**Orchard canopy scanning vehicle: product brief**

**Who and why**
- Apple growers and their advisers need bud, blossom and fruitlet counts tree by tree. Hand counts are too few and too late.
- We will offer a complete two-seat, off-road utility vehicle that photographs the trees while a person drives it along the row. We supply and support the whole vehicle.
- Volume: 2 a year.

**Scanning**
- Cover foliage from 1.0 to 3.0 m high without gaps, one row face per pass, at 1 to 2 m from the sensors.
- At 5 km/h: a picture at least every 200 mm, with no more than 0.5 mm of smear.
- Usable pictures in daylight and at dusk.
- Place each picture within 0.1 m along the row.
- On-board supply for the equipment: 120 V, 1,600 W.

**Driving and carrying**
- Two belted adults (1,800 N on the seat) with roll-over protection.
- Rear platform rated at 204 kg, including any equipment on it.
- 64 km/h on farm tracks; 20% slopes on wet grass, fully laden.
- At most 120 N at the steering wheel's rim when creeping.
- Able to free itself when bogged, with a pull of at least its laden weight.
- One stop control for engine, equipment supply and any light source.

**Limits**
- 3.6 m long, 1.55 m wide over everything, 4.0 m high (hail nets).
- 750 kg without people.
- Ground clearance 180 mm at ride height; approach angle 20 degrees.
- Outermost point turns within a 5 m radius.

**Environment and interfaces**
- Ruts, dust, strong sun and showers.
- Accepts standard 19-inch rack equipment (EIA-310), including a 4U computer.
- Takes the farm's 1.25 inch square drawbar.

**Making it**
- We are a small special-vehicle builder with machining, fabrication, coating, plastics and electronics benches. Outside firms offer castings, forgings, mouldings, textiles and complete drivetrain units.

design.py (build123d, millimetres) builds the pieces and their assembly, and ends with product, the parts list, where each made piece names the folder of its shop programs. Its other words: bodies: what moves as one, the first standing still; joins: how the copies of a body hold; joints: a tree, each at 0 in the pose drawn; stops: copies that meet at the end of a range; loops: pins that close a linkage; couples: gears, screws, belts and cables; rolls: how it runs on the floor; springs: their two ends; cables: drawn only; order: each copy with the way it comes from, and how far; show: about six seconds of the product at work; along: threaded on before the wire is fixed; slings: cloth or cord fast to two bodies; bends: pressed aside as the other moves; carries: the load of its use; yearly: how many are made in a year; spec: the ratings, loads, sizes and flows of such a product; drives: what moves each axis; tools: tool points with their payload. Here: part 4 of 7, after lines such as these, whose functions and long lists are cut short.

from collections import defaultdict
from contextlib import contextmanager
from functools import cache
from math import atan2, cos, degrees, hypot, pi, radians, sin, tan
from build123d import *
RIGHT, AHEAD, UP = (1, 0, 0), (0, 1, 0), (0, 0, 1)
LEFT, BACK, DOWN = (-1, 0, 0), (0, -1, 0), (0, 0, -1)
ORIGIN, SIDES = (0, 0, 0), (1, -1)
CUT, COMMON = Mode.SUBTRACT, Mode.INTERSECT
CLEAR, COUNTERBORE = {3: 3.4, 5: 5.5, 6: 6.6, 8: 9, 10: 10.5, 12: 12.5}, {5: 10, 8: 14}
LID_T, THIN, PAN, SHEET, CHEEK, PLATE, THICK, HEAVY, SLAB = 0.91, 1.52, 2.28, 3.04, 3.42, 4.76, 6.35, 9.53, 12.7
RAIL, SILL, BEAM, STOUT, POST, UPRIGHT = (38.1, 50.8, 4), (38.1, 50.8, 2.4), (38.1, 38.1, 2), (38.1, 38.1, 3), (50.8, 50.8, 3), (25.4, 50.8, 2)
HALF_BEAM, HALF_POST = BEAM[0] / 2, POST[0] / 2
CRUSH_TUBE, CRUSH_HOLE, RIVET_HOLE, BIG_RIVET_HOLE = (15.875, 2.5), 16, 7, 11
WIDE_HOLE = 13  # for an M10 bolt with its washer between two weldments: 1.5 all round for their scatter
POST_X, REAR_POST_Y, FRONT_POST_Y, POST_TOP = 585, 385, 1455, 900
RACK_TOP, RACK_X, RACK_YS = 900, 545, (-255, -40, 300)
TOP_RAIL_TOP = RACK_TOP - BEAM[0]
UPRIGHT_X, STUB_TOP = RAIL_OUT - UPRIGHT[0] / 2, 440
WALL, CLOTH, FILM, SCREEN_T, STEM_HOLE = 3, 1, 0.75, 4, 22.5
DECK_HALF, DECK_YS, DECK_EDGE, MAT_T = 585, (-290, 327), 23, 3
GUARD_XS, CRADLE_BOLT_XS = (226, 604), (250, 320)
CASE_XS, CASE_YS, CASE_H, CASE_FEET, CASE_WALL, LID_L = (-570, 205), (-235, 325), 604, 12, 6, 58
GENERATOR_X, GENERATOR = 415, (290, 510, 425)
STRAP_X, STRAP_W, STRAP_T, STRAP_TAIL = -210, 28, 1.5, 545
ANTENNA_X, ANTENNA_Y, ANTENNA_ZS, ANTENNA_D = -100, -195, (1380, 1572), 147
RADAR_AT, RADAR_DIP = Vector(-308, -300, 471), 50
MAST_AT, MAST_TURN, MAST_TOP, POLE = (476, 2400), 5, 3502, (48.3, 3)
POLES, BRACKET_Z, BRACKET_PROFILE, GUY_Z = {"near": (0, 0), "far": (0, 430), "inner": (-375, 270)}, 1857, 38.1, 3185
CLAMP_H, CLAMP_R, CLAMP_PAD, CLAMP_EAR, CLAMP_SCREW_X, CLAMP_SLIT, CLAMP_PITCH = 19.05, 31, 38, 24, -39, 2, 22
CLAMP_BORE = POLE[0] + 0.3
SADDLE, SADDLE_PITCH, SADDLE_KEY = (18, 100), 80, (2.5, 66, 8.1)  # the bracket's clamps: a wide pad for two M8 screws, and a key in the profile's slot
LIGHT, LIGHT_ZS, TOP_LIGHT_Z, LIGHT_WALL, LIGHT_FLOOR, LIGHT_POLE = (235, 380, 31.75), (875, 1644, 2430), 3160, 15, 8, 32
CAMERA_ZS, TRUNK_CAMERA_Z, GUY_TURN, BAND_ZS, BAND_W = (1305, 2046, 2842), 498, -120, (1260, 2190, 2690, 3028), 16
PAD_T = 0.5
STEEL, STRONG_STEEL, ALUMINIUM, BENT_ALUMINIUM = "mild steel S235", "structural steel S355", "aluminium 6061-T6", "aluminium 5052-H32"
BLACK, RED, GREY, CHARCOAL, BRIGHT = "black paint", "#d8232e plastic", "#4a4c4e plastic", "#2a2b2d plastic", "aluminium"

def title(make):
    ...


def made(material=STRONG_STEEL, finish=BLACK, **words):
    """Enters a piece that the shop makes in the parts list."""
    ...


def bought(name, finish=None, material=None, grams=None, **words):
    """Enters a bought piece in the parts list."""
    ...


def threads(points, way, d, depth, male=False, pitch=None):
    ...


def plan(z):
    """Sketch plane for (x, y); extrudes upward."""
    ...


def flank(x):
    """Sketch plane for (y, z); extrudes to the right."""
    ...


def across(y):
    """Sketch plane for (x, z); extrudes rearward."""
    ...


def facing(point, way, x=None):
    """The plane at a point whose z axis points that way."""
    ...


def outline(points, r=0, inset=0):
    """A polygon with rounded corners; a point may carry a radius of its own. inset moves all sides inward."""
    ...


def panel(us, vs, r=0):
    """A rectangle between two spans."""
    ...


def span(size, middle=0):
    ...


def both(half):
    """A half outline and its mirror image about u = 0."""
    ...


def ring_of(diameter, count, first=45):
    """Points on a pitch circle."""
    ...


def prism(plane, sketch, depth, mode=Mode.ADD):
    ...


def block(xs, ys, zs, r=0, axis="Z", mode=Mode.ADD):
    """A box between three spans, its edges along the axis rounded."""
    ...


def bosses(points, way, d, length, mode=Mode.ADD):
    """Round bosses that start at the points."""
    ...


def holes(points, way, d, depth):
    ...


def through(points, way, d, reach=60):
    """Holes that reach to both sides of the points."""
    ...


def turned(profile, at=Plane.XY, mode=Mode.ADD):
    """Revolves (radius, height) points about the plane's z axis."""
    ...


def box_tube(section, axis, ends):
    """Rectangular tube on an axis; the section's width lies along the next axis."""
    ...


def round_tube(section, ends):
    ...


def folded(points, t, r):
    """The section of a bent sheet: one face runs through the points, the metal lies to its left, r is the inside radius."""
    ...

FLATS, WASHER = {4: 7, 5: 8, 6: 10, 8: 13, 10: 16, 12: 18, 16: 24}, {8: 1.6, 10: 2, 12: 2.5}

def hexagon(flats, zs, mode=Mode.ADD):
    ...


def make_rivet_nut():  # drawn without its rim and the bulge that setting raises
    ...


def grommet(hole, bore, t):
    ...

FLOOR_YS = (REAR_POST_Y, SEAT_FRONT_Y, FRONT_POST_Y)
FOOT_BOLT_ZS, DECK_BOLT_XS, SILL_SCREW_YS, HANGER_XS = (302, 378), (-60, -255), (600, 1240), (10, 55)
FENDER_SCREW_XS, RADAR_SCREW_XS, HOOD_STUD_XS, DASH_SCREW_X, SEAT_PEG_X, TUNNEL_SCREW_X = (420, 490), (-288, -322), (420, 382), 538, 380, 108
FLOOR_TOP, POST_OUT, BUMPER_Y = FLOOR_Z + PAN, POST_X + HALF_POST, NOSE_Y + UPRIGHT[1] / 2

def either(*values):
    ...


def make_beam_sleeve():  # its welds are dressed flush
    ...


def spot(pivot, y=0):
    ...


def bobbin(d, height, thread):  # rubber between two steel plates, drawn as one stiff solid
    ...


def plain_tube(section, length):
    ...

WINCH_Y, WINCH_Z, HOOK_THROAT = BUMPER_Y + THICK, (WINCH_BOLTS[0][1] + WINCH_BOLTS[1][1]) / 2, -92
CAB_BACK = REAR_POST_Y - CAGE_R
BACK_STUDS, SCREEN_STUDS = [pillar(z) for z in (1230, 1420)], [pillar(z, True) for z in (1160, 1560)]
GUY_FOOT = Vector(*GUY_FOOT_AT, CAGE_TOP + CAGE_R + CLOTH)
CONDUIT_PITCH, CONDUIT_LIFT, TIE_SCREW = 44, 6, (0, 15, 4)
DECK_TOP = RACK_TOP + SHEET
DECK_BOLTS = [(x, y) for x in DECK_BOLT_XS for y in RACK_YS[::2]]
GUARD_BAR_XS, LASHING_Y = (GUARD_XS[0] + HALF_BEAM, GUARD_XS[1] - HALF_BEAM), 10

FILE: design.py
@made(BENT_ALUMINIUM, BRIGHT)
def make_deck():
    relief = 2 * SHEET + 2
    with BuildPart() as deck:
        prism(flank(relief - DECK_HALF), folded([(DECK_YS[1], -DECK_EDGE), (DECK_YS[1], 0), (DECK_YS[0], 0), (DECK_YS[0], -DECK_EDGE)], SHEET, SHEET + 1), 2 * (DECK_HALF - relief))
        prism(across(DECK_YS[1] - relief), folded([(DECK_HALF, -DECK_EDGE), (DECK_HALF, 0), (-DECK_HALF, 0), (-DECK_HALF, -DECK_EDGE)], SHEET, SHEET + 1), DECK_YS[1] - DECK_YS[0] - 2 * relief)
        through(DECK_BOLTS + [(x, y) for x in CRADLE_BOLT_XS for y in RACK_YS[::2]], UP, CLEAR[12])
    return deck.part


@made("rubber EPDM", "black rubber")
def make_deck_mat():
    with BuildPart() as mat:
        block((8 - DECK_HALF, GUARD_XS[0] - 5), (DECK_YS[0] + 8, DECK_YS[1] - 8), (0, MAT_T), 10)
        through(DECK_BOLTS, UP, 28)
    return mat.part


@made()
def make_cradle_end():
    with BuildPart() as bar:
        box_tube(STOUT, "X", GUARD_XS)
        through([(x, 0) for x in CRADLE_BOLT_XS], UP, CRUSH_HOLE)
    return bar.part


@made()
def make_cradle_side():
    with BuildPart() as bar:
        box_tube(STOUT, "Y", (RACK_YS[0] + HALF_BEAM, RACK_YS[2] - HALF_BEAM))
        holes([(0, LASHING_Y)], UP, BIG_RIVET_HOLE, HALF_BEAM)
    return bar.part


GENERATOR_SET, GENERATOR_SHOULDER, COVER_L = "inverter generator 120 V 60 Hz 1600 W with overload breaker, earth terminal and remote stop", 352, 42
GENERATOR_AT = Vector(GENERATOR_X, (RACK_YS[0] + RACK_YS[2]) / 2, DECK_TOP)


def generator_section(inset):
    half = GENERATOR[0] / 2
    return outline(both([(half, 10, 22), (half, 205, 300), (half - 38, GENERATOR_SHOULDER, 42)]), inset=inset)


@bought(GENERATOR_SET, "#c01c2a plastic", "PP", 19000)
def make_generator_body():
    end, top = GENERATOR[1] / 2 - COVER_L, GENERATOR[2]
    with BuildPart() as body:
        loft([across(y) * generator_section(inset) for y, inset in ((-end, 8), (22 - end, 0), (end - 22, 0), (end, 8))], ruled=True)
        prism(flank(-22), outline(both([(end - 4, GENERATOR_SHOULDER - 14), (end - 75, top, 45)])), 44)
        fillet([e for e in body.edges() if e.center().Z > GENERATOR_SHOULDER + 10 and abs(e.center().X) > 21], 9)
        prism(flank(-30), outline(both([(end - 62, GENERATOR_SHOULDER), (end - 96, top - 30, 22)])), 60, CUT)
        bosses([(-68, 120, GENERATOR_SHOULDER - 8)], UP, 66, 30)
        bosses([(x, y, 0) for x in either(98) for y in either(140)], UP, 36, 12)
        for s in SIDES:
            block(span(4, s * GENERATOR[0] / 2), (-150, 110), (50, 160), 20, "X", CUT)
            for x, z in ((130, 255), (124, 278)):
                block((s * x, s * GENERATOR[0]), span(2 * end - 60), span(3, z), mode=CUT)
            for y in either(end - 30):
                block(span(4, s * GENERATOR[0] / 2), span(3, y), (0, GENERATOR_SHOULDER), mode=CUT)
            holes([(s * 104, y, 300) for y in either(165)], (s, 0, 0), 22, 40)
    return body.part


def generator_cover():
    loft([across(y) * generator_section(inset) for y, inset in ((0, 8), (14 - COVER_L, 12), (3 - COVER_L, 20), (-COVER_L, 30))], ruled=True)
    holes([(s * x, -COVER_L, z) for s in SIDES for x, z in ((72, 308), (98, 56))], AHEAD, 13, 8)


@bought(GENERATOR_SET, GREY, "PP", 1000)
def make_generator_grille():
    outlet = (38, -COVER_L, 236)
    with BuildPart() as cover:
        generator_cover()
        prism(across(2 - COVER_L), outline(both([(100, 160), (96, 235), (60, 303)]), 10), 2, CUT)
        block(span(84), (-COVER_L, 1 - COVER_L), (84, 148), 4, "Y", CUT)
        for row in range(10):
            z, half = 172 + 13.5 * row, 92 - 0.42 * row ** 2
            for k in range(4):
                block(span(half / 2 - 4, half * (k / 2 - 0.75)), (-COVER_L, 10 - COVER_L), span(7, z), mode=CUT)
        block(span(170), (-COVER_L, 2 - COVER_L), (66, 70), mode=CUT)
        bosses([outlet], AHEAD, 50, 12)
        turned([(13, 0), (21, 0), (21, 11), (13, 11)], facing(outlet, AHEAD), CUT)
        holes([outlet], AHEAD, 20, 30)
    return cover.part


@bought(GENERATOR_SET, GREY, "PP", 1000)
def make_generator_panel():
    with BuildPart() as cover:
        generator_cover()
        block(span(170), (-COVER_L, 14 - COVER_L), (150, 285), 14, "Y", CUT)
        bosses([(x, 14 - COVER_L, 220) for x in either(36)], BACK, 34, 6)
    return cover.part


CASE = "ribbed shock rack case 11U, 775 x 560 x 604, with one lid, latches, handles and pressure valve"
CASE_Z, CASE_Y = DECK_TOP + MAT_T + CASE_FEET, sum(CASE_YS) / 2
CASE_ZS, LID_X = (CASE_Z, CASE_Z + CASE_H), CASE_XS[0] + LID_L
UNIT, RACK_PANEL, RACK_HOLES, EAR_HOLE = 44.45, 482.6, 465, 6.35  # EIA-310 rack
FRAME_T, FRAME_XS, FRAME_WEBS, ISOLATOR_H = SLAB, (-460, 140), (160, 340), 25  # the rack has 20 of sway room all round
UNIT_RAIL, UNIT_GAP, RAIL_SINK = (460, 26, 32), 1, 3.5  # each unit slides in from the front on two angles, which also hold down the unit below; sunk in the frames, their screws leave 450.8
FRAME_H = CASE_H - 2 * (CASE_WALL + ISOLATOR_H)
ISOLATORS = [(x, CASE_Y + y) for x in (FRAME_XS[0] + 20, FRAME_XS[1] - 24) for y in span(RACK_HOLES)]
ANTENNA_SCREWS = [(ANTENNA_X - 22, 1490), (ANTENNA_X + 22, 1405)]
LATCH_ZS, RECESS_XS, CASE_RIB_XS, CASE_SEAM_XS, CASE_VALVE = (1008, 1220, 1432), (-350, 42), (-480, -310, -140, -60, 16, 160), (-262, -74), (-150, 968)


@bought(CASE, "#303233 plastic", "HDPE", 15500)
def make_rack_case():
    x1, middle = CASE_XS[1], CASE_Z + CASE_H / 2
    with BuildPart() as case:
        block((LID_X, x1), CASE_YS, CASE_ZS, 22, "X")
        block((LID_X, x1), (CASE_YS[0] + 18, CASE_YS[1] - 18), span(CASE_H - 2 * CASE_WALL, middle), 3, "X", CUT)
        for x in (-394, 76):
            for y in span(400, CASE_Y):
                block(span(50, x), span(90, y), (CASE_Z - CASE_FEET, CASE_Z), 10)
            block(span(54, x), CASE_YS, (CASE_ZS[1] - 3, CASE_ZS[1]), mode=CUT)
        for x in CASE_RIB_XS:
            block(span(30, x), span(440, CASE_Y), (CASE_ZS[1], CASE_ZS[1] + 4), 8)
        for face, inward in zip(CASE_YS, SIDES):
            def sunk(xs, zs, depth, r=0, mode=CUT, proud=0):
                block(xs, (face - inward * proud, face + inward * depth), zs, r, "Y", mode)
            sunk(span(78, STRAP_X), CASE_ZS, 5)
            sunk((x1 - 16, x1 - 12), CASE_ZS, 3)
            for x in (-394, 76):
                for z in CASE_ZS:
                    sunk(span(100, x), span(56, z), 12, 12)
            for x in CASE_SEAM_XS:
                sunk(span(3, x), (CASE_Z, ANTENNA_ZS[0]), 2)
            heads = [(x, face + inward * 12, z) for x in (-420, 104) for z in span(CASE_H - 32, middle)]
            bosses(heads + [(x + u, face + inward * 12, 1204) for x in RECESS_XS for u in (-40, 0, 40)], (0, -inward, 0), 9, 5)
            for x in RECESS_XS:
                sunk(span(162, x), span(470, middle), 11, 10)
                sunk(span(144, x), (1190, 1240), 11, 5, Mode.ADD, -9)
                sunk(span(144, x), (1236, 1268), 11, 5, Mode.ADD, 2)
                for side in span(126, x):
                    sunk(span(14, side), (1150, 1240), 11, 3, Mode.ADD, 6)
                bosses([(x - 58, face, 1166)], RIGHT, 21, 116)
            for z in LATCH_ZS:
                for xs, wing in (((LID_X, LID_X + 60), LID_X + 30), ((x1 - 88, x1 - 16), x1 - 54)):
                    sunk(xs, span(58, z), 11)
                    sunk(span(46, wing), span(34, z), 11, 4, Mode.ADD, -5)
                    sunk(span(20, wing), span(44, z), 6, 8, Mode.ADD, -1)
                    sunk(span(8, wing), span(26, z), 3, 3)
                    bosses([(wing + u, face + inward * 6, z - 20) for u in either(18)], UP, 6, 40)
        block(span(26, CASE_VALVE[0]), (CASE_YS[0] - 4, CASE_YS[0]), span(46, CASE_VALVE[1]), 5, "Y")
        bosses([spot(CASE_VALVE, CASE_YS[0])], BACK, 18, 10)
        through([(*p, middle) for p in ISOLATORS], UP, CLEAR[6], CASE_H / 2)
        through([(x, CASE_YS[0], z) for x, z in ANTENNA_SCREWS], AHEAD, CLEAR[6], 20)
        holes([(x, CASE_YS[0] + CASE_WALL, z) for x, z in ANTENNA_SCREWS], AHEAD, 20, 14)
    return case.part


@bought(CASE, "#303233 plastic", "HDPE", 2600)
def make_case_lid():
    with BuildPart() as lid:
        block((CASE_XS[0], LID_X), CASE_YS, CASE_ZS, 22, "X")
        fillet(lid.faces().sort_by(Axis.X)[0].edges(), 14)
        chamfer(lid.faces().sort_by(Axis.X)[-1].edges(), 3)
        block((CASE_XS[0] + CASE_WALL, LID_X), (CASE_YS[0] + 18, CASE_YS[1] - 18), (CASE_ZS[0] + CASE_WALL, CASE_ZS[1] - CASE_WALL), 3, "X", CUT)
        for face, inward in zip(CASE_YS, SIDES):
            for z in LATCH_ZS:
                block((LID_X - 40, LID_X), (face, face + inward * 11), span(58, z), mode=CUT)
                block((LID_X - 30, LID_X), (face + inward * 4, face + inward * 11), span(30, z))
            for z in CASE_ZS:
                block((LID_X - 14, LID_X), (face, face + inward * 8), span(56, z), mode=CUT)
    return lid.part


@bought("shock isolator 25 x 25, M6 male and female", "black paint", "steel", 30, threads=threads([ORIGIN], DOWN, 6, 10, True) + threads([(0, 0, ISOLATOR_H)], DOWN, 6, 12))
def make_isolator():
    return bobbin(25, ISOLATOR_H, 6)


# What the rack holds, from the bottom up: first unit and height in units
SLOTS = {"mains": (0, 2), "supply": (2, 1), "computer": (3, 4), "fans": (7, 1), "driver": (8, 1), "switch": (9, 1), "trigger": (10, 1)}
UNIT_DEPTHS = {"mains": 200, "supply": 260, "computer": 460, "fans": 180, "driver": 220, "switch": 200}
RACK_FOOT = (FRAME_H - 11 * UNIT) / 2
# Earth screws, on faces that are masked from the coat
FRAME_EARTH = facing((HANGER_XS[1], RACK_YS[2], TOP_RAIL_TOP), DOWN, AHEAD)
RACK_EARTHS = [facing((FRAME_XS[1], CASE_Y + y, CASE_Z + CASE_WALL + ISOLATOR_H + RACK_FOOT / 2), RIGHT, (0, -y, 0)) for y in span(RACK_HOLES)]


def ear_holes(slot):
    return [UNIT / 2 if slot == "trigger" else EAR_HOLE, SLOTS[slot][1] * UNIT - EAR_HOLE]


@made(ALUMINIUM, "black anodised")
def make_rack_frame():
    with BuildPart() as frame:
        block(FRAME_XS, span(FRAME_T), (0, FRAME_H), 4, "Y")
        posts = [FRAME_XS[1] - 16, *(FRAME_XS[1] - web for web in FRAME_WEBS), FRAME_XS[0] + 10]
        for front, back in zip(posts, posts[1:]):
            block((back + 10, front - 10), span(FRAME_T), (26, FRAME_H - 26), 40, "Y", CUT)
        block(span(UNIT_RAIL[0] + 4, FRAME_XS[1] - sum(FRAME_WEBS) / 2), (FRAME_T / 2 - RAIL_SINK, FRAME_T), (22, FRAME_H - 22), 4, "Y", CUT)
        through([(FRAME_XS[1] - web, 0, RACK_FOOT + (k + 0.5) * UNIT) for k in range(11) for web in FRAME_WEBS], AHEAD, 5)
        for z, way in ((0, UP), (FRAME_H, DOWN)):
            holes([(x, 0, z) for x, _ in ISOLATORS[::2]], way, 6, 12)
        holes([(FRAME_XS[1], 0, RACK_FOOT + k * UNIT + z) for k in range(11) for z in (EAR_HOLE, UNIT / 2, UNIT - EAR_HOLE)], LEFT, 6, 17)
        holes([(FRAME_XS[1], 0, z) for z in (RACK_FOOT / 2, FRAME_H - RACK_FOOT / 2)], LEFT, 5, 13)
    return frame.part


UNIT_RAIL_SCREWS = [(x, THIN, UNIT / 2) for x in span(FRAME_WEBS[1] - FRAME_WEBS[0])]


@made(BENT_ALUMINIUM, "black anodised")
def make_unit_rail():
    (length, shelf, height), under = UNIT_RAIL, UNIT_GAP - THIN
    with BuildPart() as rail:
        prism(flank(-length / 2), folded([(0, height), (0, under), (shelf, under)], THIN, THIN + 1), length)
        through(UNIT_RAIL_SCREWS, AHEAD, CLEAR[5])
    return rail.part


SOCKET_YS = (-170, -120, -70, 70, 120, 170, 200, -200, -145)


def rack_unit(slot, sockets=6):
    height = SLOTS[slot][1] * UNIT
    with BuildPart() as unit:
        block((-UNIT_DEPTHS[slot], 0), span(436), (UNIT_GAP, height - UNIT_GAP))
        block((0, 3), span(RACK_PANEL), (0.4, height - 0.4), 3, "X")
        bosses([(3, y, UNIT / 2) for y in SOCKET_YS[:sockets]], RIGHT, 20, 14)
        for y in either(6, 18, 30, 42):
            block((-6, 3), span(6, y), (8, height - 8), mode=CUT)
        through([(0, y, z) for y in span(RACK_HOLES) for z in ear_holes(slot)], RIGHT, CLEAR[6])
    return unit.part


@bought("mains distributor 2U, 120 V 20 A, with ground-fault breaker", BLACK, "steel", 4000)
def make_mains_distributor():
    return rack_unit("mains")


@bought("fused power supply 1U, 540 W, 120 V to 24 V 20 A and 12 V 5 A", BLACK, "aluminium", 3000)
def make_power_supply():
    return rack_unit("supply")


@bought("computer 4U with graphics processor, removable drives and a port of 10 Gbit/s, 120 V 550 W", BLACK, "aluminium", 14000)
def make_computer():
    return rack_unit("computer")


@bought("filtered fan tray 1U, 24 V 12 W", BLACK, "aluminium", 1400)
def make_fan_tray():
    return rack_unit("fans")


@bought("constant-current strobe driver 1U, 24 V in, 48 V capacitor bank, four channels with pulses of 25 A", BLACK, "aluminium", 2000)
def make_strobe_driver():
    return rack_unit("driver")


@bought("network switch 1U with eight PoE ports of 2.5 Gbit/s and one port of 10 Gbit/s, 120 V 60 W", BLACK, "aluminium", 2200)
def make_network_switch():
    return rack_unit("switch", 9)


# Trigger unit, in its tray
BOARD_T, TRIGGER_BOARD, TRIGGER_AT, STANDOFF_H = 1.6, (70, 120), (-130, 40), 8
TRIGGER_HOLES = [(x, y) for x in span(TRIGGER_BOARD[0] - 10) for y in span(TRIGGER_BOARD[1] - 10)]
TRIGGER_PLUGS = {"supply": (26, 41), "stop": (26, 28), "strobes": (26, 7), "cameras": (26, -13), "radar": (26, -29), "receiver": (26, -44), "computer": (-26, 12)}
RECEIVER_FEET, GROMMET_YS, GROMMET_HOLE = [(-180, -130), (-80, -130)], (-130, 10, 70), 22
STANDOFFS = [(TRIGGER_AT[0] + x, TRIGGER_AT[1] + y) for x, y in TRIGGER_HOLES]


@made(BENT_ALUMINIUM, BLACK)
def make_trigger_tray():
    with BuildPart() as tray:
        prism(across(215), folded([(-200, 0), (THIN, 0), (THIN, UNIT - 1)], THIN, THIN), 430)
        block((0, THIN), span(RACK_PANEL), (5, UNIT - 1), 3, "X")
        through([(0, y, z) for y in span(RACK_HOLES) for z in ear_holes("trigger")], RIGHT, CLEAR[6])
        through([(0, y, UNIT / 2) for y in GROMMET_YS], RIGHT, GROMMET_HOLE)
        through(STANDOFFS, UP, 4.2)
        through(RECEIVER_FEET, UP, 4.2)
    return tray.part


@bought("STANDOFF M3x8")
def make_standoff():
    return plain_tube((4.2, 0.6), STANDOFF_H)


@bought("cable grommet 22 x 18", "black rubber", "rubber", 2)
def make_grommet():
    return grommet(GROMMET_HOLE, 18, THIN)


def bare_board(size, screws, t=BOARD_T):
    with BuildPart() as board:
        block(span(size[0]), span(size[1]), (0, t))
        through(screws, UP, 3.2)
    return board.part


@made("FR4", "green")
def make_trigger_board():
    return bare_board(TRIGGER_BOARD, TRIGGER_HOLES)


@bought("RTK satellite receiver with second pulse, 12 V 3 W", BRIGHT, "aluminium", 180)
def make_satellite_receiver():
    (x0, y), (x1, _) = RECEIVER_FEET
    with BuildPart() as receiver:
        block((x0 + 8, x1 - 8), span(70, y), (0, 28), 4)
        block((x0 - 6, x1 + 6), span(70, y), (0, BOARD_T), 4)
        through(RECEIVER_FEET, UP, CLEAR[3])
    return receiver.part


@made(BENT_ALUMINIUM, BLACK)
def make_antenna_bracket():
    (low, top), y = ANTENNA_ZS, CASE_YS[0]
    with BuildPart() as bracket:
        prism(flank(ANTENNA_X - 42), folded([(y, low), (y, top - SHEET), (ANTENNA_Y + 45, top - SHEET)], SHEET, SHEET + 1), 84)
        with BuildSketch(across(y)):
            for (x, z), s in zip(ANTENNA_SCREWS, SIDES):
                with Locations((x + 24 * s * cos(radians(65)), z + 24 * sin(radians(65)))):
                    SlotCenterToCenter(56, CLEAR[6], rotation=90 - 25 * s)
        extrude(amount=SHEET, mode=CUT)
        through([(ANTENNA_X, ANTENNA_Y, top)], UP, 16.5)
    return bracket.part


ANTENNA, ANTENNA_THREAD = "dual-band satellite antenna 147, mount 5/8-11", (15.875, 2.309)


@bought(ANTENNA, "brass", "aluminium", 170, threads=threads([ORIGIN], UP, ANTENNA_THREAD[0], 18, pitch=ANTENNA_THREAD[1]))
def make_antenna_base():
    with BuildPart() as base:
        turned([(0, 0), (36, 0), (34, 10), (24, 14), (30, 26), (0, 26)])
        holes([ORIGIN], UP, ANTENNA_THREAD[0], 18)
    return base.part


@bought(ANTENNA, "white plastic", "ASA", 330)
def make_antenna_dome():
    with BuildPart() as dome:
        turned([(0, 26), (40, 26), (ANTENNA_D / 2, 44), (ANTENNA_D / 2, 52), (40, 72, 70), (0, 72)])
    return dome.part


@bought("hexagon bolt 5/8-11 x 3/4", "zinc steel", "steel", 65, threads=threads([ORIGIN], DOWN, ANTENNA_THREAD[0], 19, True, ANTENNA_THREAD[1]))
def make_antenna_bolt():
    with BuildPart() as bolt:
        hexagon(23.8, (0, 10))
        bosses([ORIGIN], DOWN, ANTENNA_THREAD[0], 19)
    return bolt.part


WEBBING = "#4fe07a plastic"


@bought("endless lashing band 28 with ratchet, 800 N pretension", WEBBING, "fabric", 130)
def make_case_strap():
    (y0, y1), top, (d0, d1), under = CASE_YS, CASE_ZS[1], DECK_YS, TOP_RAIL_TOP
    with BuildPart() as strap:
        run = [(RACK_YS[0], under), (RACK_YS[0] - HALF_BEAM, under), (d0, DECK_TOP - DECK_EDGE - 3), (d0, DECK_TOP), (y0 + 4, top), (y1 - 4, top), (y1 - 4, top - 130), (d1, DECK_TOP + 4), (d1, under), (RACK_YS[2], under)]
        prism(flank(-STRAP_W / 2), folded(run, STRAP_T, 6), STRAP_W)
        block(span(STRAP_W), RACK_YS[::2], (under - STRAP_T, under))
        prism(flank(-STRAP_W / 2), folded([(d0 + 12, STRAP_TAIL), (d0 - 1, 680), (d0 - 1, DECK_TOP - 8)], STRAP_T, 300), STRAP_W)
        block(span(STRAP_W + 10), (y1 - 3, y1 + 25), (1400, 1484), 6, "X")
    return strap.part


RATCHET_STRAP, LASHING_Z = "ratchet strap 28 with looped ends", DECK_TOP + BEAM[0] + 19
STRAP_RUN = [(GUARD_BAR_XS[0] + 12, LASHING_Z + 36), *[(GENERATOR_X + x, DECK_TOP + z) for x, z in ((-147, 235), (-108, GENERATOR_SHOULDER), (108, GENERATOR_SHOULDER), (147, 265))], (GUARD_BAR_XS[1] - 12, LASHING_Z + 36)]
STRAP_FALL, SPOOL = spot(STRAP_RUN[-1]) - spot(STRAP_RUN[-2]), (14, 16)
RATCHET = facing(spot(STRAP_RUN[-2]) + STRAP_FALL * 0.3, STRAP_FALL.cross(Vector(AHEAD))).offset(STRAP_T)


@bought(RATCHET_STRAP, WEBBING, "fabric", 60)
def make_generator_strap():
    with BuildPart() as strap:
        prism(across(STRAP_W / 2), folded(STRAP_RUN, STRAP_T, 30), STRAP_W)
        for x in GUARD_BAR_XS:
            prism(across(2), Pos(x, LASHING_Z) * outline(both([(8, 5), (15, 46)]), 6), 4)
            through([(x, 0, LASHING_Z + 14)], AHEAD, 8.3)
        prism(Plane(RATCHET.location * flank(-STRAP_W / 2).location), outline([(-3, -1), (3, -1), (11, 12, 10), (6, 27, 8), (-6, 27, 8), (-11, 12, 10)]), STRAP_W)
        through([RATCHET.offset(SPOOL[1]).origin], AHEAD, SPOOL[0])
    return strap.part


@bought(RATCHET_STRAP, "#b9b08e paint", "steel", 190)
def make_strap_ratchet():
    with BuildPart() as ratchet:
        prism(flank(-19), outline([(-42, 0), (42, 0), (42, 10), (0, 28), (-42, 20)], 4), 38)
        block(span(32), (-50, 50), (3, 40), mode=CUT)
        block(span(32), span(26), (0, 3), mode=CUT)
        bosses([(-17, 0, SPOOL[1]), (-17, -32, 12)], RIGHT, SPOOL[0], 34)
    return ratchet.part


RADAR_SET, RADAR_HALF = "ground-speed radar 24 GHz, 12 V 3 W, 130 pulses a metre", 48
RADAR = Plane(RADAR_AT, RIGHT, (0, cos(radians(RADAR_DIP)), sin(radians(RADAR_DIP))))
RADAR_SCREWS = [(RADAR_HALF, 0, z) for z in (110, 160)]


@bought(RADAR_SET, "#2c2e30 plastic", "PA6", 1200, threads=threads(RADAR_SCREWS, LEFT, 6, 16))
def make_radar_body():
    with BuildPart() as radar:
        bosses([(0, 0, 12)], UP, 88, 30)
        block(span(2 * RADAR_HALF), span(92), (36, 185), 12)
        block(span(64), (44, 54), (95, 140), 4, "Y")
        for x in either(12, 36):
            block(span(5, x), (44, 50), (80, 160))
        bosses([(0, 0, 185)], UP, 20, 16)
        holes(RADAR_SCREWS, LEFT, 6, 16)
    return radar.part


@bought(RADAR_SET, "#c9cbca plastic", "PA6", 70)
def make_radar_cap():
    with BuildPart() as cap:
        turned([(0, 0), (45, 0, 4), (45, 12), (0, 12)])
    return cap.part

@made()
def make_radar_bracket():
    low, high = (RADAR.from_local_coords(p) for p in RADAR_SCREWS)
    y0, y1, top = RACK_YS[1] - 42, RACK_YS[1] + 18, TOP_RAIL_TOP
    with BuildPart() as bracket:
        prism(across(0), folded([(low.X + THICK, 500), (low.X + THICK, top), (RADAR_SCREW_XS[1] - 15, top)], THICK, 10), 300)
        prism(flank(-400), outline([(y0, top), (y0, top - 40, 30), (high.Y - 28, high.Z + 14), (low.Y - 28, low.Z, 10), (low.Y + 4, low.Z - 28, 10), (high.Y + 30, high.Z - 12), (y1, top - 70, 30), (y1, top)]), 200, COMMON)
        through([low, high], RIGHT, CLEAR[6])
        through([(x, RACK_YS[1], top) for x in RADAR_SCREW_XS], UP, CLEAR[8])
    return bracket.part


# Corrugated conduits up the right rear pillar: diameter, and the middle of the lower and the upper end
CONDUITS = [(48, Vector(594, 334, 1120), Vector(558, 334, 1600)), (32, Vector(546, 342, 1120), Vector(506, 342, 1600))]


def conduit(d, low, high):  # only the straight length is a piece; the bent runs are smooth cables
    count = int((high - low).length / 12)
    with BuildPart() as hose:
        turned([(d / 2 - 3, 0), *[(d / 2 - dip, 12 * k + z) for k in range(count) for dip, z in ((2, 0), (0, 2), (0, 7), (2, 9))], (d / 2 - 2, 12 * count), (d / 2 - 3, 12 * count)])
    return hose.part


@bought("corrugated conduit 48", "black plastic", "PA6", 150)
def make_power_conduit():
    return conduit(*CONDUITS[0])


@bought("corrugated conduit 32", "black plastic", "PA6", 95)
def make_signal_conduit():
    return conduit(*CONDUITS[1])


@bought("twin releasable cable tie with screw foot", "black plastic", "PA6", 12)
def make_conduit_tie():
    with BuildPart() as tie:
        block(span(14), (-5, TIE_SCREW[1] + 9), (0, TIE_SCREW[2]), 3)
        block(span(10), span(9), (0, 28))
        for grow, mode in ((3, Mode.ADD), (0, CUT)):
            for s, (d, _, _) in zip(SIDES, CONDUITS):
                bosses([(s * CONDUIT_PITCH / 2, -4.5, CONDUIT_LIFT + d / 2)], AHEAD, d + grow, 9, mode)
        through([TIE_SCREW], UP, CLEAR[5])
    return tie.part


def conduit_at(k, z):
    _, low, high = CONDUITS[k]
    return low + (high - low) * ((z - low.Z) / (high.Z - low.Z))


@bought("hook-and-loop band 24 with an eyelet", "black fabric", "fabric", 10)
def make_conduit_band():
    stud, face = BACK_STUDS[1], CAB_BACK - CLOTH
    with BuildPart() as band:
        block((conduit_at(1, stud.Z).X, conduit_at(0, stud.Z).X), (face - 4, face), span(22, stud.Z))
        block(span(12, conduit_at(0, stud.Z).X - 6), (face - 8, face), span(20, stud.Z))
        for grow, length, mode in ((3, 24, Mode.ADD), (0, 60, CUT)):
            for k, (d, low, high) in enumerate(CONDUITS):
                bosses([conduit_at(k, stud.Z - length / 2)], high - low, d + grow, length, mode)
        through([stud], AHEAD, CLEAR[5], 32)
        holes([(stud.X, face - 4, stud.Z)], BACK, 11, 40)
    return band.part


# ---------------------------------------------------------------- mast

MAST = Pos(*MAST_AT) * Rot(0, 0, MAST_TURN)
POLE_AT = {name: (MAST * Pos(*p)).position for name, p in POLES.items()}
# The foot steps up toward the front, for an approach angle of 23 degrees: the top of the tube that each pole stands on
FOOT_ARM_Z, FOOT_FACE = sum(FOOT_BOLT_ZS) / 2, BUMPER_Y + THICK + HEAVY
FOOT_TOPS = {name: FOOT_ARM_Z + HALF_BEAM + level * RAIL[0] for name, level in (("near", -1), ("inner", 1), ("far", 2))}
SPIGOT_D, SPIGOT_H, SPIGOT_STOCK, COLLAR_H, INSERT_FLANGE = 42, 150, (47.625, 7.94), 30, 3
POLE_BOLTS = ((30, RIGHT), (120, AHEAD))  # crosswise, they pinch the pole on its spigot both ways
FOOT_CROSS_YS = (POLE_AT["near"].Y, POLE_AT["inner"].Y)
FOOT_ARM_END, FOOT_BEAM_XS, SPUR_YS = round(FOOT_CROSS_YS[1]) + 32, (-round(UPRIGHT_X) - 32, MAST_AT[0] + 40), (-32, round(POLE_AT["far"].Y - FOOT_CROSS_YS[1]) + 35)


@made()
def make_foot_flange():  # bolted flat on the bumper plate, through the nose upright
    with BuildPart() as flange:
        block(span(64), (-HEAVY, 0), span(116, FOOT_ARM_Z), 8, "Y")
        through([(0, 0, z) for z in FOOT_BOLT_ZS], AHEAD, WIDE_HOLE)
    return flange.part


@made()
def make_foot_arm():
    with BuildPart() as arm:
        box_tube(RAIL, "Y", (FOOT_FACE, FOOT_ARM_END))
    return arm.part


@made()
def make_foot_beam():
    with BuildPart() as beam:
        box_tube(RAIL, "Y", FOOT_BEAM_XS)
    return beam.part


@made()
def make_foot_spur():
    with BuildPart() as spur:
        box_tube(RAIL, "Y", SPUR_YS)
    return spur.part


# The winch rope leaves through a second fairlead ahead of the camera pole, so that a pull up to 65 degrees aside meets no pole
FAIRLEAD_PLATE, FAIRLEAD_T = 16, 20
FAIRLEAD = facing((0, FOOT_CROSS_YS[1] + RAIL[1] / 2 + FAIRLEAD_PLATE, WINCH_Z), AHEAD)
FAIRLEAD_BOLTS = [(0, v, 0) for v in either(34)]


@made()
def make_fairlead_plate():
    root = FOOT_TOPS["inner"] - RAIL[0] + 6 - WINCH_Z
    with BuildPart() as plate:
        prism(across(0), outline(both([(70, root), (70, root + 28), (32, -40, 30), (32, 52, 16)]), 4), FAIRLEAD_PLATE)
        through([ORIGIN], AHEAD, 36)
        through([(0, 0, v) for _, v, _ in FAIRLEAD_BOLTS], AHEAD, CLEAR[8])
    return plate.part


@made()
def make_rope_eye():  # takes the winch hook when the rope is doubled through a pulley block
    with BuildPart() as eye:
        prism(flank(-HEAVY), outline([(-90, -14, 4), (0, -14), (48, -8, 22), (48, 38, 22), (0, 38, 4), (0, 14, 6), (-90, 14, 4)]), HEAVY)
        through([(0, 25, 15)], RIGHT, 24)
    return eye.part


@bought("round hawse fairlead, bore 20, for two M8 bolts", BRIGHT, "aluminium", 220, threads=threads(FAIRLEAD_BOLTS, UP, 8, FAIRLEAD_T))
def make_fairlead():
    with BuildPart() as fairlead:
        block(span(60), span(96), (0, FAIRLEAD_T), 24)
        through([ORIGIN], UP, 20)
        fillet(fairlead.edges().filter_by(GeomType.CIRCLE).group_by(SortBy.RADIUS)[0], 9)
        through(FAIRLEAD_BOLTS, UP, 8)
    return fairlead.part


def pole_bolt_holes():
    for z, way in POLE_BOLTS:
        through([(0, 0, z)], way, CLEAR[10])


@made()
def make_pole_spigot():  # the pole stands on its collar
    r, outer, bore = SPIGOT_D / 2, SPIGOT_STOCK[0] / 2, SPIGOT_STOCK[0] / 2 - SPIGOT_STOCK[1]
    with BuildPart() as spigot:
        turned([(bore, -COLLAR_H), (outer, -COLLAR_H), (outer, 0), (r, 0), (r, SPIGOT_H - 2), (r - 1, SPIGOT_H), (bore, SPIGOT_H)])
        pole_bolt_holes()
    return spigot.part


def pole_tube(name):
    with BuildPart() as tube:
        round_tube(POLE, (0, MAST_TOP - INSERT_FLANGE - FOOT_TOPS[name] - COLLAR_H))
        pole_bolt_holes()
    return tube.part


@made(ALUMINIUM, BLACK)
def make_mast_pole():
    return pole_tube("near")


@made(ALUMINIUM, BLACK)
def make_far_pole():
    return pole_tube("far")


@made(ALUMINIUM, BLACK)
def make_camera_pole():
    return pole_tube("inner")


@bought("expanding metal tube insert 42 with flange and M8 cone nut", "black paint", "zinc", 120, threads=threads([ORIGIN], DOWN, 8, 40))
def make_pole_insert():  # its bolt spreads it in the pole
    r = POLE[0] / 2 - POLE[1] + 0.04
    with BuildPart() as insert:
        turned([(4, 0), (POLE[0] / 2, 0), (POLE[0] / 2, -INSERT_FLANGE), (r, -INSERT_FLANGE), (r, -38), (r - 1, -40), (4, -40)])
    return insert.part


@made(ALUMINIUM, BLACK)
def make_top_tie():
    with BuildPart() as tie:
        with BuildSketch():
            for end in ("near", "far"):
                SlotCenterPoint((Vector(POLES["inner"]) + Vector(POLES[end])) / 2, POLES[end], 58)
        extrude(amount=HEAVY)
        through(POLES.values(), UP, CLEAR[8])
    return tie.part


def clamp_outline(pad=(0, CLAMP_PAD), width=CLAMP_PITCH + 14):
    with BuildSketch() as shape:
        Circle(CLAMP_R)
        add(panel(pad, span(width), 2))
        add(panel((CLAMP_SCREW_X - 8, 0), span(CLAMP_EAR), 2))
        fillet([v for v in shape.vertices() if abs(hypot(v.X, v.Y) - CLAMP_R) < 0.01], 6)
    return shape.sketch


PAD_HOLES = [(CLAMP_PAD, y, 0) for y in span(CLAMP_PITCH)]


@made(ALUMINIUM, "anodised aluminium")
def make_pole_clamp():
    with BuildPart() as clamp:
        prism(plan(-CLAMP_H / 2), clamp_outline(), CLAMP_H)
        through([ORIGIN], UP, CLAMP_BORE)
        holes([(CLAMP_SCREW_X, 0, 0)], AHEAD, 6, CLAMP_EAR)
        holes([(CLAMP_SCREW_X, 0, 0)], BACK, CLEAR[6], CLAMP_EAR)
        block((2 * CLAMP_SCREW_X, 0), span(CLAMP_SLIT), span(CLAMP_H), mode=CUT)
        holes(PAD_HOLES, LEFT, 5, CLAMP_PAD - 15)
    return clamp.part


@made(ALUMINIUM, "black anodised", folder="pole_clamp")
def make_camera_clamp():
    return make_pole_clamp()


SADDLE_HOLES, SADDLE_ZS, SADDLE_PINCH_ZS = [(CLAMP_PAD, y, 0) for y in span(SADDLE_PITCH)], span(2 * CLAMP_H, CLAMP_H / 2), (0, CLAMP_H)


def saddle_outline():
    """Out to the crest of the key."""
    return clamp_outline((CLAMP_PAD - SADDLE[0], CLAMP_PAD + SADDLE_KEY[0]), SADDLE[1])


def saddle_key():
    return panel(span(SADDLE_KEY[1]), span(SADDLE_KEY[2]), 3)


@made(ALUMINIUM, "anodised aluminium")
def make_saddle_clamp():
    pinches = [(CLAMP_SCREW_X, 0, z) for z in SADDLE_PINCH_ZS]
    with BuildPart() as clamp:
        prism(plan(SADDLE_ZS[0]), saddle_outline(), 2 * CLAMP_H)
        split(bisect_by=flank(CLAMP_PAD), keep=Keep.BOTTOM)
        prism(flank(CLAMP_PAD), saddle_key(), SADDLE_KEY[0])
        through([ORIGIN], UP, CLAMP_BORE)
        holes(pinches, AHEAD, 6, CLAMP_EAR / 2)
        holes(pinches, BACK, CLEAR[6], CLAMP_EAR / 2)
        block((2 * CLAMP_SCREW_X, 0), span(CLAMP_SLIT), SADDLE_ZS, mode=CUT)
        holes(SADDLE_HOLES, LEFT, 8, SADDLE[0])
    return clamp.part


@bought("star knob 40 with stud M6 x 25", "#a01c24 plastic", "PA6", 22, threads=threads([ORIGIN], DOWN, 6, 25, True))
def make_clamp_knob():
    with BuildPart() as knob:
        turned([(0, -25), (3, -25), (3, 0), (5, 0), (5, 20), (20, 26), (20, 42, 5), (0, 42)])
        holes([(*p, 18) for p in ring_of(46, 6)], UP, 14, 30)
    return knob.part


def slotted_profile():
    """A square profile with a T slot in each face; the core hole takes an M8 tap."""
    half = BRACKET_PROFILE / 2
    with BuildSketch() as section:
        RectangleRounded(BRACKET_PROFILE, BRACKET_PROFILE, 3)
        with PolarLocations(0, 4):
            add(outline(both([(4.1, half + 1, 0), (4.1, half - 3), (9, half - 3), (9, half - 6), (4, SLOT_FLOOR)]), 0.5), mode=CUT)
        Circle(3.4, mode=CUT)
    return section.sketch


SLOT_FLOOR, PROFILE_OFF = 8, CLAMP_PAD + BRACKET_PROFILE / 2
CROSS_Y, CROSS_START, IMU_XS = POLES["inner"][1] - PROFILE_OFF, -PROFILE_OFF - BRACKET_PROFILE / 2, (-205, -125)


def sunk_in_slot(heights, way, d):
    """Screw holes across a profile, for heads that bear on the floor of the slot."""
    through([(0, 0, z) for z in heights], way, CLEAR[d])
    holes([Vector(0, 0, z) + Vector(way) * SLOT_FLOOR for z in heights], way, COUNTERBORE[d], BRACKET_PROFILE)


@made("aluminium 6063-T6", "anodised aluminium")
def make_bracket_link():
    with BuildPart() as link:
        prism(plan(-SADDLE[1] / 2), slotted_profile(), POLES["far"][1] + SADDLE[1])
        sunk_in_slot([POLES[pole][1] + y for pole in ("near", "far") for y in span(SADDLE_PITCH)], LEFT, 8)
        sunk_in_slot([CROSS_Y], RIGHT, 8)
    return link.part


@made("aluminium 6063-T6", "anodised aluminium")
def make_bracket_arm():
    with BuildPart() as arm:
        prism(plan(0), slotted_profile(), round(CROSS_START - POLES["inner"][0]) + SADDLE[1] / 2)
        holes([ORIGIN], UP, 8, 21)
        sunk_in_slot(span(SADDLE_PITCH, CROSS_START - POLES["inner"][0]), LEFT, 8)
        sunk_in_slot([CROSS_START - x for x in IMU_XS], AHEAD, 5)
    return arm.part


@bought("inertial measuring unit with Ethernet, PoE 3 W", "#b7ae98 paint", "aluminium", 420, threads=threads([(x, 0, 0) for x in IMU_XS], UP, 5, 10))
def make_inertial_unit():
    with BuildPart() as unit:
        block((IMU_XS[0] - 22, IMU_XS[1] + 22), span(70), (0, 14), 5)
        block((IMU_XS[0] - 16, IMU_XS[1] + 16), span(64), (14, 42), 5)
        holes([(x, 0, 0) for x in IMU_XS], UP, 5, 10)
    return unit.part


# The window is screwed down on a land; inside the screws a foam gasket lies in a rebate and is squeezed by a third
LAND, REBATE, GASKET_T, WINDOW_T, POCKET_R = 10, 2, 3, 4, 10
PLUG_THREAD, VENT_THREAD, PORT_PITCH, PORT_Z = 16, 12, 1.5, 19  # M16 x 1.5 and M12 x 1.5, the entry threads of EN 60423
PANE_HOLES = [((i / 3 - 0.5) * (LIGHT[0] - LAND), (k / 4 - 0.5) * (LIGHT[1] - LAND)) for i in range(4) for k in range(5) if i in (0, 3) or k in (0, 4)]


class Light:
    """A strobe module: x runs forward from the pole, y up, z toward the trees."""

    def __init__(self, depth, height, clamps):
        self.xs, self.ys = (-LIGHT_POLE, depth - LIGHT_POLE), span(height)
        self.clamps = clamps
        self.plug, self.vents = (-LIGHT_POLE, height / 2 - 115, PORT_Z), [(-LIGHT_POLE, y, PORT_Z) for y in span(height - 60)]
        self.edge_screws = [(-LIGHT_POLE, y, PORT_Z) for y in span(height - 140)]
        self.board = Pos(sum(self.xs) / 2 + 18, 0, LIGHT_FLOOR + PAD_T) * Rot(0, 0, 90 * (depth > height))
        self.pane = Pos(sum(self.xs) / 2, 0, LIGHT[2]) * Rot(0, 0, 90 * (depth > height))
        self.rim = [tuple((self.pane * Pos(*p)).position)[:2] for p in PANE_HOLES]

    def pocket(self, wall=LIGHT_WALL):
        return panel(*[(a + wall, b - wall) for a, b in (self.xs, self.ys)], POCKET_R + LIGHT_WALL - wall)


SIDE_LIGHT, TOP_LIGHT = Light(LIGHT[0], LIGHT[1], (-112, 58)), Light(LIGHT[1], LIGHT[0], (-94, -12))
LED_BOARD, LED_PLUG, LIGHT_SCREW_DEPTH, BOARD_SCREW_DEPTH, EDGE_SCREW_DEPTH = (165, 300), (-40, 143), 10, 4.8, 8
LED_HOLES = [(x, y) for x in span(LED_BOARD[0] - 14) for y in span(LED_BOARD[1] - 14)]
LED_PITCH, LENS_SIZE = 14, 72
LENS_ATS, LED_ROWS = span(LENS_SIZE + 2), [LED_PITCH * k for k in range(-2, 3)]


def light_housing(light):
    with BuildPart() as housing:
        block(light.xs, light.ys, (0, LIGHT[2]))
        prism(plan(LIGHT_FLOOR), light.pocket(), LIGHT[2], CUT)
        prism(plan(LIGHT[2] - REBATE), light.pocket(LAND), REBATE, CUT)
        holes([(*p, LIGHT[2]) for p in light.rim], DOWN, 5, LIGHT_SCREW_DEPTH)
        holes([(x, y) for x in span(CLAMP_PITCH) for y in light.clamps], UP, CLEAR[5], LIGHT_FLOOR)
        holes([(light.board * Pos(*p)).position for p in LED_HOLES], DOWN, 3, PAD_T + BOARD_SCREW_DEPTH)
        holes([light.plug], RIGHT, PLUG_THREAD, LIGHT_WALL)
        holes(light.vents, RIGHT, VENT_THREAD, LIGHT_WALL)
        holes(light.edge_screws, RIGHT, 3, EDGE_SCREW_DEPTH)
    return housing.part


@made(ALUMINIUM, "#e4e6e8 paint")
def make_light_housing():
    return light_housing(SIDE_LIGHT)


@made(ALUMINIUM, "#e4e6e8 paint")
def make_top_light_housing():
    return light_housing(TOP_LIGHT)


@made("FR4", "white")
def make_led_board():
    return bare_board(LED_BOARD, LED_HOLES)


@bought("self-adhesive LED lens array 5 x 5 at 14, beam 50 degrees", "clear", "acrylic", 25)
def make_lens_array():
    leds = [(x, y, 0) for x in LED_ROWS for y in LED_ROWS]
    with BuildPart() as lenses:
        block(span(LENS_SIZE), span(LENS_SIZE), (0, 2), 4)
        bosses(leds, UP, 12, 9)
        holes(leds, UP, 7, 5)
    return lenses.part


@made("silicone", "grey rubber")
def make_thermal_pad():
    return bare_board(LED_BOARD, LED_HOLES, PAD_T)


@made("foam", "black rubber")
def make_light_gasket():  # closed-cell EPDM
    with BuildPart() as gasket:
        for wall, mode in ((LAND + 0.2, Mode.ADD), (LIGHT_WALL, CUT)):
            block(span(LIGHT[0] - 2 * wall), span(LIGHT[1] - 2 * wall), (0, GASKET_T), POCKET_R + LIGHT_WALL - wall, mode=mode)
    return gasket.part


@made("acrylic", "clear")
def make_light_window():
    with BuildPart() as window:
        block(span(LIGHT[0] + 4), span(LIGHT[1] + 4), (0, WINDOW_T), 4)
        through(PANE_HOLES, UP, 6)
    return window.part


def port_fitting(d, height):
    with BuildPart() as fitting:
        turned([(0, -LIGHT_WALL), (d / 2, -LIGHT_WALL), (d / 2, 0), (7.5, 0), (7.5, height), (0, height)])
        hexagon(d + 4, (0, 4))
    return fitting.part


@bought("sealed M12 power plug, L-coded, four poles of 16 A, mounting thread M16 x 1.5, with its seal", "black plastic", "PA6", 14, threads=threads([ORIGIN], DOWN, PLUG_THREAD, LIGHT_WALL, True, PORT_PITCH))
def make_light_plug():
    return port_fitting(PLUG_THREAD, 14)


@bought("membrane pressure vent M12 x 1.5 with its seal", "black plastic", "PA6", 4, threads=threads([ORIGIN], DOWN, VENT_THREAD, LIGHT_WALL, True, PORT_PITCH))
def make_light_vent():
    return port_fitting(VENT_THREAD, 6)


# A camera stands behind its pole: x runs rearward from the pole, y toward the trees, z from the optical axis.
CAMERA, CAMERA_SIZE, CAMERA_OFF, CAMERA_CLAMPS = "global-shutter camera 12 MP with C-mount lens, 2.5 Gbit/s, PoE 5 W", 44, 70, (-125, -70)
CAMERA_SCREWS, LENS_FLANGE = [(CAMERA_OFF, y, -CAMERA_SIZE / 2) for y in (-22, -4)], (CAMERA_OFF, 22, 0)
LENS_THREAD, LENS_PITCH, LENS_SPIGOT, SENSOR_DEPTH = 25.4, 0.794, 4, 17.526  # C-mount, 1-32 UN


@made(BENT_ALUMINIUM, BLACK)
def make_camera_bracket():
    shelf, foot = -CAMERA_SIZE / 2, CAMERA_CLAMPS[0] - 14
    with BuildPart() as bracket:
        prism(across(31), folded([(CAMERA_OFF + 24, shelf), (CLAMP_PAD, shelf), (CLAMP_PAD, foot)], SHEET, SHEET + 1), 62)
        prism(flank(CLAMP_PAD), outline([(0, shelf - 16), (76, shelf - 16, 6), (76, shelf - 40, 6), (38, shelf - 78), (38, foot, 4), (0, foot)]), SHEET)
        through([(x, y, z) for x, y, _ in PAD_HOLES for z in CAMERA_CLAMPS], RIGHT, CLEAR[5])
        through(CAMERA_SCREWS, UP, CLEAR[5])
    return bracket.part


@bought(CAMERA, "#6d6f72 paint", "aluminium", 160, threads=threads(CAMERA_SCREWS, UP, 5, 11) + threads([LENS_FLANGE], BACK, LENS_THREAD, LENS_SPIGOT + 2, pitch=LENS_PITCH))
def make_camera_body():
    with BuildPart() as camera:
        block(span(CAMERA_SIZE, CAMERA_OFF), (-34, 22), span(CAMERA_SIZE), 5, "Y")
        bosses([(CAMERA_OFF, -34, z) for z in either(10)], BACK, 14, 12)
        holes(CAMERA_SCREWS, UP, 5, 11)
        holes([LENS_FLANGE], BACK, LENS_THREAD, SENSOR_DEPTH)
    return camera.part


@bought(CAMERA, BLACK, "aluminium", 260, threads=threads([LENS_FLANGE], BACK, LENS_THREAD, LENS_SPIGOT, True, LENS_PITCH))
def make_camera_lens():
    with BuildPart() as lens:
        turned([(0, 22), (19, 22), (19, 32), (25, 32), (25, 54), (22, 54), (22, 62), (27, 62), (27, 80), (25, 80), (25, 86), (29, 90), (29, 110), (26, 110), (23, 100), (0, 104)], facing((CAMERA_OFF, 0, 0), AHEAD))
        bosses([LENS_FLANGE], BACK, LENS_THREAD, LENS_SPIGOT)
    return lens.part


@bought("stereo trunk camera on its foot, PoE 5 W", "dark grey paint", "aluminium", 480)
def make_trunk_camera():
    with BuildPart() as camera:
        block((CLAMP_PAD, CLAMP_PAD + 4), span(44), (-12, 70), 5, "X")
        block((CLAMP_PAD + 4, CLAMP_PAD + 30), span(30), (35, 65))
        block((CLAMP_PAD + 26, CLAMP_PAD + 72), span(130), (24, 80), 12, "Y")
        holes([(CLAMP_PAD + 72, y, 52) for y in either(42)], LEFT, 20, 3)
        through(PAD_HOLES, RIGHT, CLEAR[5], 5)
    return camera.part


@bought("hook-and-loop cable band 16", "black fabric", "fabric", 3)
def make_pole_band():
    with BuildPart() as band:
        for grow, mode in ((1.2, Mode.ADD), (0, CUT)):
            bosses([(0, 0, -BAND_W / 2)], UP, POLE[0] + 2 * grow, BAND_W, mode)
            block(span(40 + 2 * grow), (-43 - grow, 0), span(BAND_W), 5 + grow, mode=mode)
    return band.part


@bought("hook-and-loop band 20", "black fabric", "fabric", 3)
def make_camera_pole_band():
    return plain_tube((POLE[0] + 8, 4), 20)


@bought("cable tie 5 x 300", "black plastic", "PA6", 2)
def make_cable_tie():
    r = POLE[0] / 2
    with BuildPart() as tie:
        round_tube((POLE[0] + 3, 1.5), span(5))
        block((-72, 78), (-r - 1.9, -r - 0.4), span(5))
        block(span(8), (-r - 6, -r - 0.4), span(8))
    return tie.part


@bought("wire rope clip DIN 741 for 3", "zinc steel", "steel", 14)
def make_rope_clip():
    with BuildPart() as clip:
        block((-5, 5), span(20), span(10), 3, "X")
        bosses([(-5, y, 0) for y in either(5)], LEFT, 7, 10)
        through([ORIGIN], UP, 3)
    return clip.part


GUY_HEAD, GUY_EYE = (MAST * Pos(0, 0, GUY_Z) * Rot(0, 0, GUY_TURN) * Pos(CLAMP_PAD + 22, 0, -8)).position, GUY_FOOT + (0, 0, 19)
TURNBUCKLE, TURNBUCKLE_L = facing(GUY_EYE, GUY_HEAD - GUY_EYE, UP).offset(15.4), 210


@bought("turnbuckle DIN 1480 M6, hook and eye, with lock nuts", "zinc steel", "steel", 100)
def make_turnbuckle():  # drawn as one piece, as it is set
    with BuildPart() as buckle:
        with Locations(*(facing((0, 0, z), RIGHT) for z in (0, TURNBUCKLE_L))):
            Torus(8, 2.5)
        block(span(6), (0, 12), span(9.2), mode=CUT)
        bosses([(0, 0, 8)], UP, 6, TURNBUCKLE_L - 16)
        block(span(19), span(12), span(110, TURNBUCKLE_L / 2), 4, "Y")
        block(span(9), span(12), span(86, TURNBUCKLE_L / 2), 3, "Y", CUT)
        for z in span(115, TURNBUCKLE_L / 2):
            hexagon(FLATS[6], span(5, z))
    return buckle.part


@bought("pad eye 34 x 18 for two M5 screws", "stainless steel", "stainless steel 304", 20)
def make_pad_eye():
    with BuildPart() as eye:
        block((CLAMP_PAD, CLAMP_PAD + 3), span(34), span(18), 6, "X")
        block((CLAMP_PAD + 1, CLAMP_PAD + 24), span(4), span(17), 5, "Y")
        through([(CLAMP_PAD + 14, 0, 0)], AHEAD, 10)
        through(PAD_HOLES, RIGHT, CLEAR[5], 4)
    return eye.part


# ---------------------------------------------------------------- layout: where each copy goes, what holds it, and in which order

PLACES, BODIES, JOINS, ORDER = defaultdict(list), defaultdict(list, frame=[]), [], [[]]
JOINTS, LOOPS, COUPLES, STOPS, SPRINGS, BENDS, SLINGS = [], [], [], [], [], [], []


def place(make, at=Location(), body="frame"):
    PLACES[make].append(at.location if isinstance(at, Plane) else at)
    BODIES[body].append(f"{title(make)}-{len(PLACES[make])}")
    return BODIES[body][-1]


def step(names, way, travel):
    ORDER[-1].append({"put": list(names), "from": tuple(Vector(way).normalized()), "travel": travel})


def bring(names, *path):
    """The copies come in along a path, which is given from their place outward."""
    ORDER[-1].append({"put": list(names), "path": [tuple(Vector(p)) for p in path]})


def join(kind, name, *others):
    JOINS.extend([name, other, kind] for other in others)


def fit(make, at=Location(), way=UP, travel=100, body="frame", **joins):
    """Places a copy, brings it in from that way, and joins it to the copies named."""
    name = place(make, at, body)
    step([name], way, travel)
    for kind, others in joins.items():
        join(kind, name, *others)
    return name


def fasten(make, points, way, body="frame", travel=30, onward=()):
    """Screws or nuts that bear at the points, their heads toward that way."""
    bring([place(make, facing(p, way), body) for p in points], Vector(way).normalized() * travel, *onward)


def bolt_through(bolt, nut, middle, way, grip, body="frame", onward=()):
    way = Vector(way)
    fasten(bolt, [Vector(middle) + way * grip / 2], way, body, grip + 25, onward)
    fasten(nut, [Vector(middle) - way * grip / 2], -way, body, 22)


def wind(make, at, *others, body="frame"):
    """A band that is wound round the others."""
    band = place(make, at, body)
    ORDER[-1].append({"put": [band], "in_place": "tied"})
    join("tie", band, *others)
    return band


@contextmanager
def aside(name, *path):
    """What is fitted inside is built on the bench, and then comes in along the path."""
    ORDER.append([])
    yield
    steps = ORDER.pop()
    ORDER[-1].append({"group": name, "steps": steps})
    bring(["@" + name], *path)


def joint(name, kind, on, at, axis, **words):
    """A joint that moves the body of the same name."""
    JOINTS.append({"name": name, "type": kind, "on": on, "moves": name, "at": tuple(Vector(at)), "axis": tuple(Vector(axis)), **words})
    return name


def loop(first, second, at, axis=None):
    LOOPS.append({"between": [first, second], "at": tuple(at), **({"axis": axis} if axis else {"type": "ball"})})


def beam_sleeves(beam, xs, y, z, way=UP):
    sleeves = [place(make_beam_sleeve, facing((x, y, z), way)) for x in xs]
    step(sleeves, way, 60)
    join("weld", beam, *sleeves)


def rivet_nuts(tube, points, way, face, make=make_rivet_nut, onward=()):
    """Rivet nuts in the wall that lies so far from the points on the tube's axis."""
    nuts = [place(make, facing(p, way).offset(face)) for p in points]
    bring(nuts, Vector(way).normalized() * 20, *onward)
    join("crimp", tube, *nuts)


FRONT_TUBES = {}  # what the brake lines are tied to
CAGE_FEET = [(s, y) for s in SIDES for y in FLOOR_YS[::2]]


def cage_foot(s, y, lift=0):
    return Plane((s * POST_X, y, POST_TOP - SLAB / 2 + lift), (s, 0, 0), (0, 0, s if y == REAR_POST_Y else -s))
